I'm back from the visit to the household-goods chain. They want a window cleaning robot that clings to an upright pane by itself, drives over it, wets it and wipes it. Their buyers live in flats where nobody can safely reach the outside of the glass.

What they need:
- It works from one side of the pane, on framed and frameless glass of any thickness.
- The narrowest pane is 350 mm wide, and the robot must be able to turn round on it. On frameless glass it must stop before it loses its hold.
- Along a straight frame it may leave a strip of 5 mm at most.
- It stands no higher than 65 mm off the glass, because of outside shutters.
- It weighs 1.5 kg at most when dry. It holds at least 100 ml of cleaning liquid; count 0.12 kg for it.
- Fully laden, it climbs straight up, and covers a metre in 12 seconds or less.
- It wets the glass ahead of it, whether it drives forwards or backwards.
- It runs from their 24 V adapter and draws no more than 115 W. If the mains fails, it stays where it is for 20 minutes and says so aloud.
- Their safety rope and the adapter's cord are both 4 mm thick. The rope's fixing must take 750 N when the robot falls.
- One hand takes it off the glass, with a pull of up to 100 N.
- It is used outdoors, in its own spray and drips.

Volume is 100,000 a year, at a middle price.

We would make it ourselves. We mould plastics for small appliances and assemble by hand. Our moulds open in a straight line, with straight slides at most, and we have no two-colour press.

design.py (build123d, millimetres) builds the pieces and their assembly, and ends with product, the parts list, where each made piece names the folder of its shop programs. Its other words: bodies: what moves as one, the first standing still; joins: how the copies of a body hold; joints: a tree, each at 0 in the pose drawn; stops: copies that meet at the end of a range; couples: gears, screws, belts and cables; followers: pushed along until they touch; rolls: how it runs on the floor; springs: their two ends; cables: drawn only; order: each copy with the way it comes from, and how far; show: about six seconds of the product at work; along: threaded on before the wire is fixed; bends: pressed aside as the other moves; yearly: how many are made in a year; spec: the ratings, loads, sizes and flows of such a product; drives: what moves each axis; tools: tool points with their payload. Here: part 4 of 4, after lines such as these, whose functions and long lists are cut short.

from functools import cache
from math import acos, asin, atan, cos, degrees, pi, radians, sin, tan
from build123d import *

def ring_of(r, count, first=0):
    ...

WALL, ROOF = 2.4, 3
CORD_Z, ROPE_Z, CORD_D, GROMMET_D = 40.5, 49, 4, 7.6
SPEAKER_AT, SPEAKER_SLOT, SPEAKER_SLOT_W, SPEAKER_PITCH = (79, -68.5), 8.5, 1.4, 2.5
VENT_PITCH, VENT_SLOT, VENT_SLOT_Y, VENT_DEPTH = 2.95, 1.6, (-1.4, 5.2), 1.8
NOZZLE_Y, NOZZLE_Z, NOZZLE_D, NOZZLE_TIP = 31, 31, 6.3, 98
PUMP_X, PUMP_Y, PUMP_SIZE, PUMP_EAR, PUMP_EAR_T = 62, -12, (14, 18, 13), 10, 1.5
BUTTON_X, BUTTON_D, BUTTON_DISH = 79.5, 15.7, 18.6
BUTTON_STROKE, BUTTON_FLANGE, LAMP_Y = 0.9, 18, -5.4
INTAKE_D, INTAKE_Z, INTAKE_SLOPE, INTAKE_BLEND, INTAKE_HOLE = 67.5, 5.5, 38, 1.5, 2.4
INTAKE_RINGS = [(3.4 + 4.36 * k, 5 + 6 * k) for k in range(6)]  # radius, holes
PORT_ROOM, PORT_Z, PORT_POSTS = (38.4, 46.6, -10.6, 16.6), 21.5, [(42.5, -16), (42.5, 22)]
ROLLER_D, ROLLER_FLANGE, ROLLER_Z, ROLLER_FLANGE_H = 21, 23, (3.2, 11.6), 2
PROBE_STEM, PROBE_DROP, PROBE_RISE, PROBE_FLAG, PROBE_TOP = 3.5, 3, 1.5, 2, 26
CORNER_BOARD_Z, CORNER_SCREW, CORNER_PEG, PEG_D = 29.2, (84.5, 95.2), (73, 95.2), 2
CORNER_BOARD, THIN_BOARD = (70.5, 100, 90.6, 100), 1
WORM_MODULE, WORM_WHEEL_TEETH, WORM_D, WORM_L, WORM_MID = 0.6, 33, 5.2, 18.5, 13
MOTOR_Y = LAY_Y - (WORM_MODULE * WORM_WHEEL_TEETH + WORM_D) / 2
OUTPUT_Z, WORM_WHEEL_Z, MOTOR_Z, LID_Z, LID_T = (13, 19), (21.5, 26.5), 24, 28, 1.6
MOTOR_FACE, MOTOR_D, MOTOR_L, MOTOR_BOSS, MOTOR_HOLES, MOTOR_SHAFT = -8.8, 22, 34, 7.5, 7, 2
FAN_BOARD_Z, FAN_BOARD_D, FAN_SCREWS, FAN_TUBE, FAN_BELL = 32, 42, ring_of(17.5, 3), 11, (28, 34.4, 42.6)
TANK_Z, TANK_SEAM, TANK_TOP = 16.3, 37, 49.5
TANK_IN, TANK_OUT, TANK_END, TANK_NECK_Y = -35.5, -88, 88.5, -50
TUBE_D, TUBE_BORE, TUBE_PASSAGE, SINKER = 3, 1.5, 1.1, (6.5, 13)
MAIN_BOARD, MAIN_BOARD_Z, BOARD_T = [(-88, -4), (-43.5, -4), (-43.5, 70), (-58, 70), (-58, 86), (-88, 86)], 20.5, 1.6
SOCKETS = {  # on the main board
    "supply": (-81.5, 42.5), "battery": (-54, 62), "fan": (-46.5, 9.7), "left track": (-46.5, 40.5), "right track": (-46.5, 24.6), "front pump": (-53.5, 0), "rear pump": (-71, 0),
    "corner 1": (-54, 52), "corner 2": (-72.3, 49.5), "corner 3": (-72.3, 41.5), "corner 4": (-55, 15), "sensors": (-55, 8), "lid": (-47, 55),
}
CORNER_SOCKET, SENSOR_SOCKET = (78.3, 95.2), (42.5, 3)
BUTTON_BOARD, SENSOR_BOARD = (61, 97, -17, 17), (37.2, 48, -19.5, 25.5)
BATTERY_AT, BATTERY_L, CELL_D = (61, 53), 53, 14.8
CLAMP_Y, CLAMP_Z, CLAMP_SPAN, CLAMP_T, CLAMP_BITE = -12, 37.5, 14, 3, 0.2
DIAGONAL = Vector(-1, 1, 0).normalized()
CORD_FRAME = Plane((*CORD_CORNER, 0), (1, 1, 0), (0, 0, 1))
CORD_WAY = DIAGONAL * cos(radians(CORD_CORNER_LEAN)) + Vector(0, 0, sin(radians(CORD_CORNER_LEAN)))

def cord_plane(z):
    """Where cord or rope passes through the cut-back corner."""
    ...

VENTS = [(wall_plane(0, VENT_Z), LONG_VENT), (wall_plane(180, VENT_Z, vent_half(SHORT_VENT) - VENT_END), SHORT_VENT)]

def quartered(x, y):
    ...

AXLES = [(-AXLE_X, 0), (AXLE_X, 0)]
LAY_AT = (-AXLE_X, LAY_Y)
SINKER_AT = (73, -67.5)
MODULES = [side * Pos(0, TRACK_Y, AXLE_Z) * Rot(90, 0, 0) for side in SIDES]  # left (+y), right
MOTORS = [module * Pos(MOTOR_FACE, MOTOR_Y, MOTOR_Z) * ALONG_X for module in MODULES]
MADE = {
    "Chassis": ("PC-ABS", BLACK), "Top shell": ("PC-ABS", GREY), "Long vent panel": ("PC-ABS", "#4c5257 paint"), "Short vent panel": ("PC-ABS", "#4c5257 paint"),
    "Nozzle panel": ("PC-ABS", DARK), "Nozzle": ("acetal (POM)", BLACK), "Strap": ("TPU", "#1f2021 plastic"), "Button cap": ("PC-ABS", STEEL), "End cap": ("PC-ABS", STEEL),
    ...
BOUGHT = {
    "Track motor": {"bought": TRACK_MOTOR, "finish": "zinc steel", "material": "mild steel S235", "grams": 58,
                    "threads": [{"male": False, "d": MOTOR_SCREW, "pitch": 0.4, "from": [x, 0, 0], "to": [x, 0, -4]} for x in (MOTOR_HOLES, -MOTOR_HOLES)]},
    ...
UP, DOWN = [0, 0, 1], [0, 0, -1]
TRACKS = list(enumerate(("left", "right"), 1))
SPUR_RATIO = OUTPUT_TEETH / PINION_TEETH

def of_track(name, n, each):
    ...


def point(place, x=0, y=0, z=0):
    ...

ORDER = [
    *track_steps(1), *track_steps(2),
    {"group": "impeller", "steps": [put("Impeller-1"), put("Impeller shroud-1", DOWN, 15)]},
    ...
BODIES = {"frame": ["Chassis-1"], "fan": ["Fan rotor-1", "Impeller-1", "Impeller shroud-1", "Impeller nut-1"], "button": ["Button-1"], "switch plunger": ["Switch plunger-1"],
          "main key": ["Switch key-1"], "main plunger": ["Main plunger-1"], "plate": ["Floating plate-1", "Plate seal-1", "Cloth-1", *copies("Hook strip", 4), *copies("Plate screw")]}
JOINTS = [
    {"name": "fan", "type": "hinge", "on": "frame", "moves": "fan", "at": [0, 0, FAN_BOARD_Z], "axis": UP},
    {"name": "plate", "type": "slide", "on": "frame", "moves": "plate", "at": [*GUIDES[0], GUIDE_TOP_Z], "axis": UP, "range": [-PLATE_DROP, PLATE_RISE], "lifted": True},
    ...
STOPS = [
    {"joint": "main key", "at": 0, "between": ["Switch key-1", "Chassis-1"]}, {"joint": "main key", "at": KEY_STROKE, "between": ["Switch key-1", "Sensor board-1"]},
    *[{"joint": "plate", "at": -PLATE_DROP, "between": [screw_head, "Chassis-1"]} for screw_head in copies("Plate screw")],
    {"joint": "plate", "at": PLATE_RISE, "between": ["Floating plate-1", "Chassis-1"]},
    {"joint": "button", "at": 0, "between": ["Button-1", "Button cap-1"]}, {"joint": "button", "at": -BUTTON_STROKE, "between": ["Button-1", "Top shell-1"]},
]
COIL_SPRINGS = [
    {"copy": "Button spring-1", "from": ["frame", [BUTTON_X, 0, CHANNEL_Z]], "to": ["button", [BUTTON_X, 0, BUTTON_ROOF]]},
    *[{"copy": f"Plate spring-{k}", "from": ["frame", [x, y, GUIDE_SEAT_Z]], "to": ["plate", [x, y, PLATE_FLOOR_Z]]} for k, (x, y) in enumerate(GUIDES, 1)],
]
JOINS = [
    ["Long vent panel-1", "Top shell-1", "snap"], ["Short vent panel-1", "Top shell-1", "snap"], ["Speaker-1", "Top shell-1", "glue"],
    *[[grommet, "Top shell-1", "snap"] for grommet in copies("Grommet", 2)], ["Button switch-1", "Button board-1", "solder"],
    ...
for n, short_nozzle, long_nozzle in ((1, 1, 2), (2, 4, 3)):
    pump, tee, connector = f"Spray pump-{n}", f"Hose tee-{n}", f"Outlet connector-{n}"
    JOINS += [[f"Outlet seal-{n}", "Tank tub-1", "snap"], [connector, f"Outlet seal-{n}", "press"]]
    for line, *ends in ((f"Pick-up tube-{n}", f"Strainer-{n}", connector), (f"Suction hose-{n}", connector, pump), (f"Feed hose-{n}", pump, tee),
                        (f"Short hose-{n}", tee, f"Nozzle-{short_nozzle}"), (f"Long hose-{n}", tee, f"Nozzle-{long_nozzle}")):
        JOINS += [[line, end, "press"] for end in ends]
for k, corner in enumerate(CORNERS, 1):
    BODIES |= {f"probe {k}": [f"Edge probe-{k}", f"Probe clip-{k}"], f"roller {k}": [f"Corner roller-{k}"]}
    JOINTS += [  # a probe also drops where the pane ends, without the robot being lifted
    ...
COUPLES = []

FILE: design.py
for n, side in TRACKS:
    module, halves = MODULES[n - 1], of_track("Wheel half", n, 4)
    BODIES |= {f"{side} track": [f"Drive shaft-{n}", f"Output gear-{n}", *halves[:2]], f"{side} idler": [f"Idler shaft-{n}", *halves[2:]],
               f"{side} worm wheel": [f"Worm wheel-{n}"], f"{side} rotor": [f"Track rotor-{n}", f"Worm-{n}", f"Set screw-{n}", f"Worm bearing inner ring-{n}", f"Worm clip-{n}"]}
    for name, at, axis in (("track", (*AXLES[0], 0), [0, 1, 0]), ("idler", (*AXLES[1], 0), [0, 1, 0]), ("worm wheel", (*LAY_AT, MOTOR_Z), [0, 1, 0]), ("rotor", (MOTOR_FACE, MOTOR_Y, MOTOR_Z), [1, 0, 0])):
        JOINTS.append({"name": f"{side} {name}", "type": "hinge", "on": "frame", "moves": f"{side} {name}", "at": point(module, *at), "axis": axis})
    COUPLES += [
        *[{"follows": f"{side} idler", "drive": f"{side} track", "between": [halves[k + 2], halves[k]], "belt": f"Track belt-{n}"} for k in (0, 1)],
        {"follows": f"{side} worm wheel", "drive": f"{side} track", "ratio": -SPUR_RATIO, "between": [f"Worm wheel-{n}", f"Output gear-{n}"]},
        {"follows": f"{side} rotor", "drive": f"{side} worm wheel", "ratio": WORM_WHEEL_TEETH, "between": [f"Worm-{n}", f"Worm wheel-{n}"]}]
    JOINS += [[copy, f"Drive shaft-{n}", "press"] for copy in (f"Output gear-{n}", *halves[:2])] + [[half, f"Idler shaft-{n}", "press"] for half in halves[2:]]
    JOINS += [[copy, f"{seat}-{n}", "press"] for name, seat in (("Inner bush", "Track frame"), ("Outer bush", "Track hood")) for copy in of_track(name, n, 2)]
    JOINS += [[f"Track belt-{n}", f"Belt cord-{n}", "overmould"], [f"Worm bearing outer ring-{n}", f"Gear lid-{n}", "press"], [f"Worm clip-{n}", f"Worm-{n}", "snap"]]


def cable(d, finishes, *corners, apart=0):
    """Cores side by side on the frame, straight from corner to corner, and bent round each at a little over three times their bundle's diameter."""
    corners, count = [Vector(corner) for corner in corners], len(finishes)
    lay = (d + 0.04) / (2 * sin(pi / count)) if count > 1 else 0
    ways = [(b - a).normalized() for a, b in zip(corners, corners[1:])]
    side = Vector(1, 0, 0) if abs(ways[0].Z) > 0.9 else ways[0].cross(Vector(UP)).normalized()
    stations = [(corners[0], ways[0], side)]
    for corner, before, after in zip(corners[1:], ways, ways[1:]):
        angle = before.get_angle(after)
        back = 3.2 * (d + 2 * lay) * tan(radians(angle / 2))
        stations.append((corner - before * back, before, side))
        side = side.rotate(Axis((0, 0, 0), before.cross(after)), angle)
        stations.append((corner + after * back, after, side))
    stations.append((corners[-1], ways[-1], side))
    return [{"d": d, "finish": finish, "through": [["frame", [round(v, 2) for v in at + side * u + way.cross(side) * w], [round(v, 3) for v in way]] for at, way, side in stations]}
            for finish, (u, w) in zip(finishes, ring_of(max(lay, apart / 2), count))]


def cores(count):
    return [f"{colour} plastic" for colour in ("red", "black", "yellow", "blue", "white", "green")[:count]]


def loom(count, d, socket, height, *corners, apart=0):
    """A loom that rises from its plug on the main board."""
    return cable(d, cores(count), (*SOCKETS[socket], MAIN_BOARD_Z + BOARD_T), (*SOCKETS[socket], height), *corners, apart=apart)


def down_to(at, height, z):
    return [(*at, height), (*at, z)]


def behind(z, depth):
    """A point inside, on the axis of a grommet."""
    return cord_plane(z).origin - CORD_WAY * depth


def trailing(z, *inside):
    """Cord and rope leave by their grommets and trail away toward -x."""
    return [*inside, behind(z, -7.5), (-130, 101, z - 7), (-170, 109, z - 10), (-220, 124, z - 11), (-300, 152, z - 11)]


OVER_TANK = TANK_TOP + 1.1
CORNER_SOCKETS = quartered(*CORNER_SOCKET)
CORNER_PLUG_Z = CORNER_BOARD_Z + THIN_BOARD
MOTOR_SOCKETS = [point(motor, MOTOR_D / 2 - 1, 0, -MOTOR_L - 4.4) for motor in MOTORS]
PUMP_TOP = NOZZLE_Z + PUMP_SIZE[2] / 2
CORD_END = CORD_FRAME.from_local_coords((0, CLAMP_Y - 6, CLAMP_Z))
# Rails: 24 V 5 A by the cord to J1 and the 6.3 A fuse F1; the adapter and the rope's carabiner are left out
#   The cord feeds through the ideal diode Q4, and the battery (J2, 14.8 V, with thermistor) through D3, so that it takes over by itself, also from a shorted cord.
#   Both pass the master switch Q3 to VBUS; the latching main switch (J12) closes it. At their most, all loads draw 4.7 A.
#   U6 charges the battery from the cord's side, with 0.3 A to 16.6 V in three hours, and only from 0 to 40 C; D9 keeps the battery from feeding back through it.
#   The controller reads the volts of cord and battery, and doesn't start on a low pack.
#   5 V 0.5 A from the converter U2, for the lid's amplifier and radio; 3.3 V 0.1 A from U3, for controller U1, voice memory U8, inertial sensor U7, encoders and sensors.
# Fan: VBUS, 2.9 A at most, with speed and tacho lines, from J3 to the motor's own driver board. On the battery it holds 3000 Pa with 1.2 A, for over 30 minutes, and the tracks stand.
# Tracks: bridges U4 (left, J4) and U5 (right, J5), limited to 0.53 A; each loom carries the motor's pair, and supply and two signals of its Hall encoder.
# Pumps: Q1 (J6, +x end) and Q2 (J7, -x end), 0.17 A each. Light barriers: J8 to J11. Pressure sensor and main switch: J12.
# Collisions: the inertial sensor U7, and the bridges' shunts R6 and R7.
# Lid: J13 to the button board (button, lamp, radio, amplifier), and from there to the speaker.
#   The button cuts the bridges' current, and held down the fan's speed signal (U9), both past the controller.
CABLES = [
    *cable(CORD_D, ["#1b1c1e rubber"], *trailing(CORD_Z, CORD_END, behind(CORD_Z, (CORD_Z - CLAMP_Z) / CORD_WAY.Z))),
    *cable(CORD_D, ["#34373a fabric"], *trailing(ROPE_Z, behind(ROPE_Z, 26))),  # the stopper knot is left out
    *cable(1.5, cores(2), CORD_END, CORD_END - DIAGONAL * 5, (-62, 22, 41), (SOCKETS["supply"][0], 22, 41), *down_to(SOCKETS["supply"], 41, MAIN_BOARD_Z + BOARD_T), apart=2.4),
    *loom(3, 1.3, "battery", 36, (-49.3, 46, 36), (15, 45, 36), (BATTERY_AT[0] - BATTERY_L / 2, 45, 36)),
    *loom(4, 1.2, "fan", 38.5, (-33, 0, 38.5), (-20, 0, FAN_BOARD_Z + BOARD_T + 3.3)),
    *loom(6, 0.8, "left track", 44, (0, 47, 44), *down_to(MOTOR_SOCKETS[0][:2], 44, MOTOR_SOCKETS[0][2])),
    *loom(6, 0.8, "right track", 45, (-36, -12, 45), (-34, -29, OVER_TANK + 0.5), *down_to(MOTOR_SOCKETS[1][:2], OVER_TANK + 0.5, MOTOR_SOCKETS[1][2])),
    *loom(2, 0.8, "front pump", 41.5, (-25, -29, 41.5), (40, -27, 45), *down_to((PUMP_X - 4, PUMP_Y), 45, PUMP_TOP), apart=2.1),
    *loom(2, 0.8, "rear pump", 45, *down_to((-PUMP_X, PUMP_Y), 45, PUMP_TOP), apart=2.5),
    *loom(3, 0.7, "corner 1", 46, (-48, 89, 46), (60, 89, 46), *down_to(CORNER_SOCKETS[0], 46, CORNER_PLUG_Z)),
    *loom(3, 0.7, "corner 2", 35.5, *down_to(CORNER_SOCKETS[1], 35.5, CORNER_PLUG_Z)),
    *loom(3, 0.7, "corner 3", 46, (-76, -18, 46), (-76, -30, OVER_TANK), *down_to(CORNER_SOCKETS[2], OVER_TANK, CORNER_PLUG_Z)),
    *loom(3, 0.7, "corner 4", 48, (-42, -30, 48), (30, -30, 48), (44, -30, OVER_TANK), (64, -80, OVER_TANK), *down_to(CORNER_SOCKETS[3], OVER_TANK, CORNER_PLUG_Z)),
    *loom(5, 0.7, "sensors", 38.5, (-15, -28, 38.5), (22, -28, 38.5), *down_to(SENSOR_SOCKET, 38.5, PORT_Z + THIN_BOARD)),
    *loom(6, 0.7, "lid", 47.5, (-22, 30, 47.5), (40, 30, 45), (84, 30, 41), (84, 15, 40), (48, 15, 42), (48, 0, 45.7), (BUTTON_BOARD[0] + 2, 0, 45.7)),
    *cable(0.6, cores(2), (BUTTON_X, BUTTON_BOARD[2] + 2, 46), (BUTTON_X, -24, 46), (BUTTON_X, -32, OVER_TANK), (SPEAKER_AT[0], SPEAKER_AT[1] + 7.5, OVER_TANK), apart=2),
]

LANE = 250
ROLLER_TURN = round(degrees(LANE / (ROLLER_FLANGE / 2)))

PIECES = {name: {"folder": name.lower().replace(" ", "_"), "material": material, "finish": finish} for name, (material, finish) in MADE.items()}
PIECES["Plate seal"]["flexible"] = True

product = {
    "name": "Window cleaning robot",
    "yearly": 100000,
    "pieces": {**PIECES, **BOUGHT},
    "bodies": BODIES,
    "joins": JOINS,
    "joints": JOINTS,
    "stops": STOPS,
    "couples": COUPLES,
    "followers": [{"joint": "switch", "between": ["Switch plunger-1", "Button-1"], "toward": 1}, {"joint": "main switch", "between": ["Main plunger-1", "Switch key-1"], "toward": -1}],
    "springs": COIL_SPRINGS,
    "bends": [["Plate seal-1", "Chassis-1"]],
    "rolls": {"along": [1, 0, 0], "wheels": [[f"{side} {wheel}", *of_track("Wheel half", n, 4)[k:k + 2]] for n, side in TRACKS for wheel, k in (("track", 0), ("idler", 2))]},
    # 10 mN m through 87 : 1 at 52%, greased, gives 0.45 N m, and 18 mN m at the current limit 0.8; a turn a second moves 22 teeth of 5 mm, which is 110 mm
    "drives": [
        *[{"joint": f"{side} track", "by": [f"Track motor-{n}", f"Track rotor-{n}"], "rated": 0.45, "peak": 0.8, "speed": 360, "brake": False} for n, side in TRACKS],
        {"joint": "fan", "by": ["Fan motor-1", "Fan rotor-1"], "rated": 0.014, "peak": 0.02, "speed": 228000, "brake": False},
    ],
    "cables": CABLES,
    "order": ORDER,

    "show": [
        {"move": {"button": -BUTTON_STROKE}, "seconds": 0.3},
        {"move": {"button": 0, "fan": 720}, "seconds": 0.5},
        {"move": {"roll": LANE, "fan": 3600, "roller 1": ROLLER_TURN, "roller 2": ROLLER_TURN}, "seconds": 2.3, "steady": True},
        {"move": {"probe 1": -PROBE_DROP, "probe 4": -PROBE_DROP, "fan": 3960}, "seconds": 0.3},
        {"move": {"probe 1": 0, "probe 4": 0, "fan": 4320}, "seconds": 0.3},
        {"move": {"roll": 0, "fan": 7200, "roller 1": 0, "roller 2": 0}, "seconds": 2.3, "steady": True},
    ],
    "tools": [{"on": "Tank tub-1", "at": [0, (TANK_IN + TANK_NECK_Y) / 2, TANK_SEAM], "payload_kg": 0.12}],  # a full tank
    "spec": {
        "size": [215, 215, 59], "grams": 1300, "volts": 24, "watts": 115,
        "flows": [
            # the air is drawn, so its 0.08 bar lie below the room's pressure
            {"of": "air", "bar": 0.08, "in": [0, INTAKE_RINGS[0][0], INTAKE_Z + 0.5], "out": point(VENTS[0][0].location, 0, sum(VENT_SLOT_Y) / 2, -WALL), "bore": 1.5},
            *[{"of": "water", "bar": 2, "in": [way * SINKER_AT[0], SINKER_AT[1] - SINKER[1] + 1, NOZZLE_Z], "out": [way * (NOZZLE_TIP - 2.5), NOZZLE_Y, NOZZLE_Z], "bore": 1} for way in (1, -1)],  # only the hoses behind the pumps bear the 2 bar
        ],
        "loads": [
            {"on": "Chassis-1", "newtons": 180, "way": DOWN, "at": [0, 0, INTAKE_Z]},  # spread over the floor, not at one point
            {"on": "Rope anchor-1", "newtons": 750, "way": [round(v, 3) for v in CORD_WAY]},
            {"on": "Strap-1", "newtons": 100, "way": UP},
        ],
    },
}
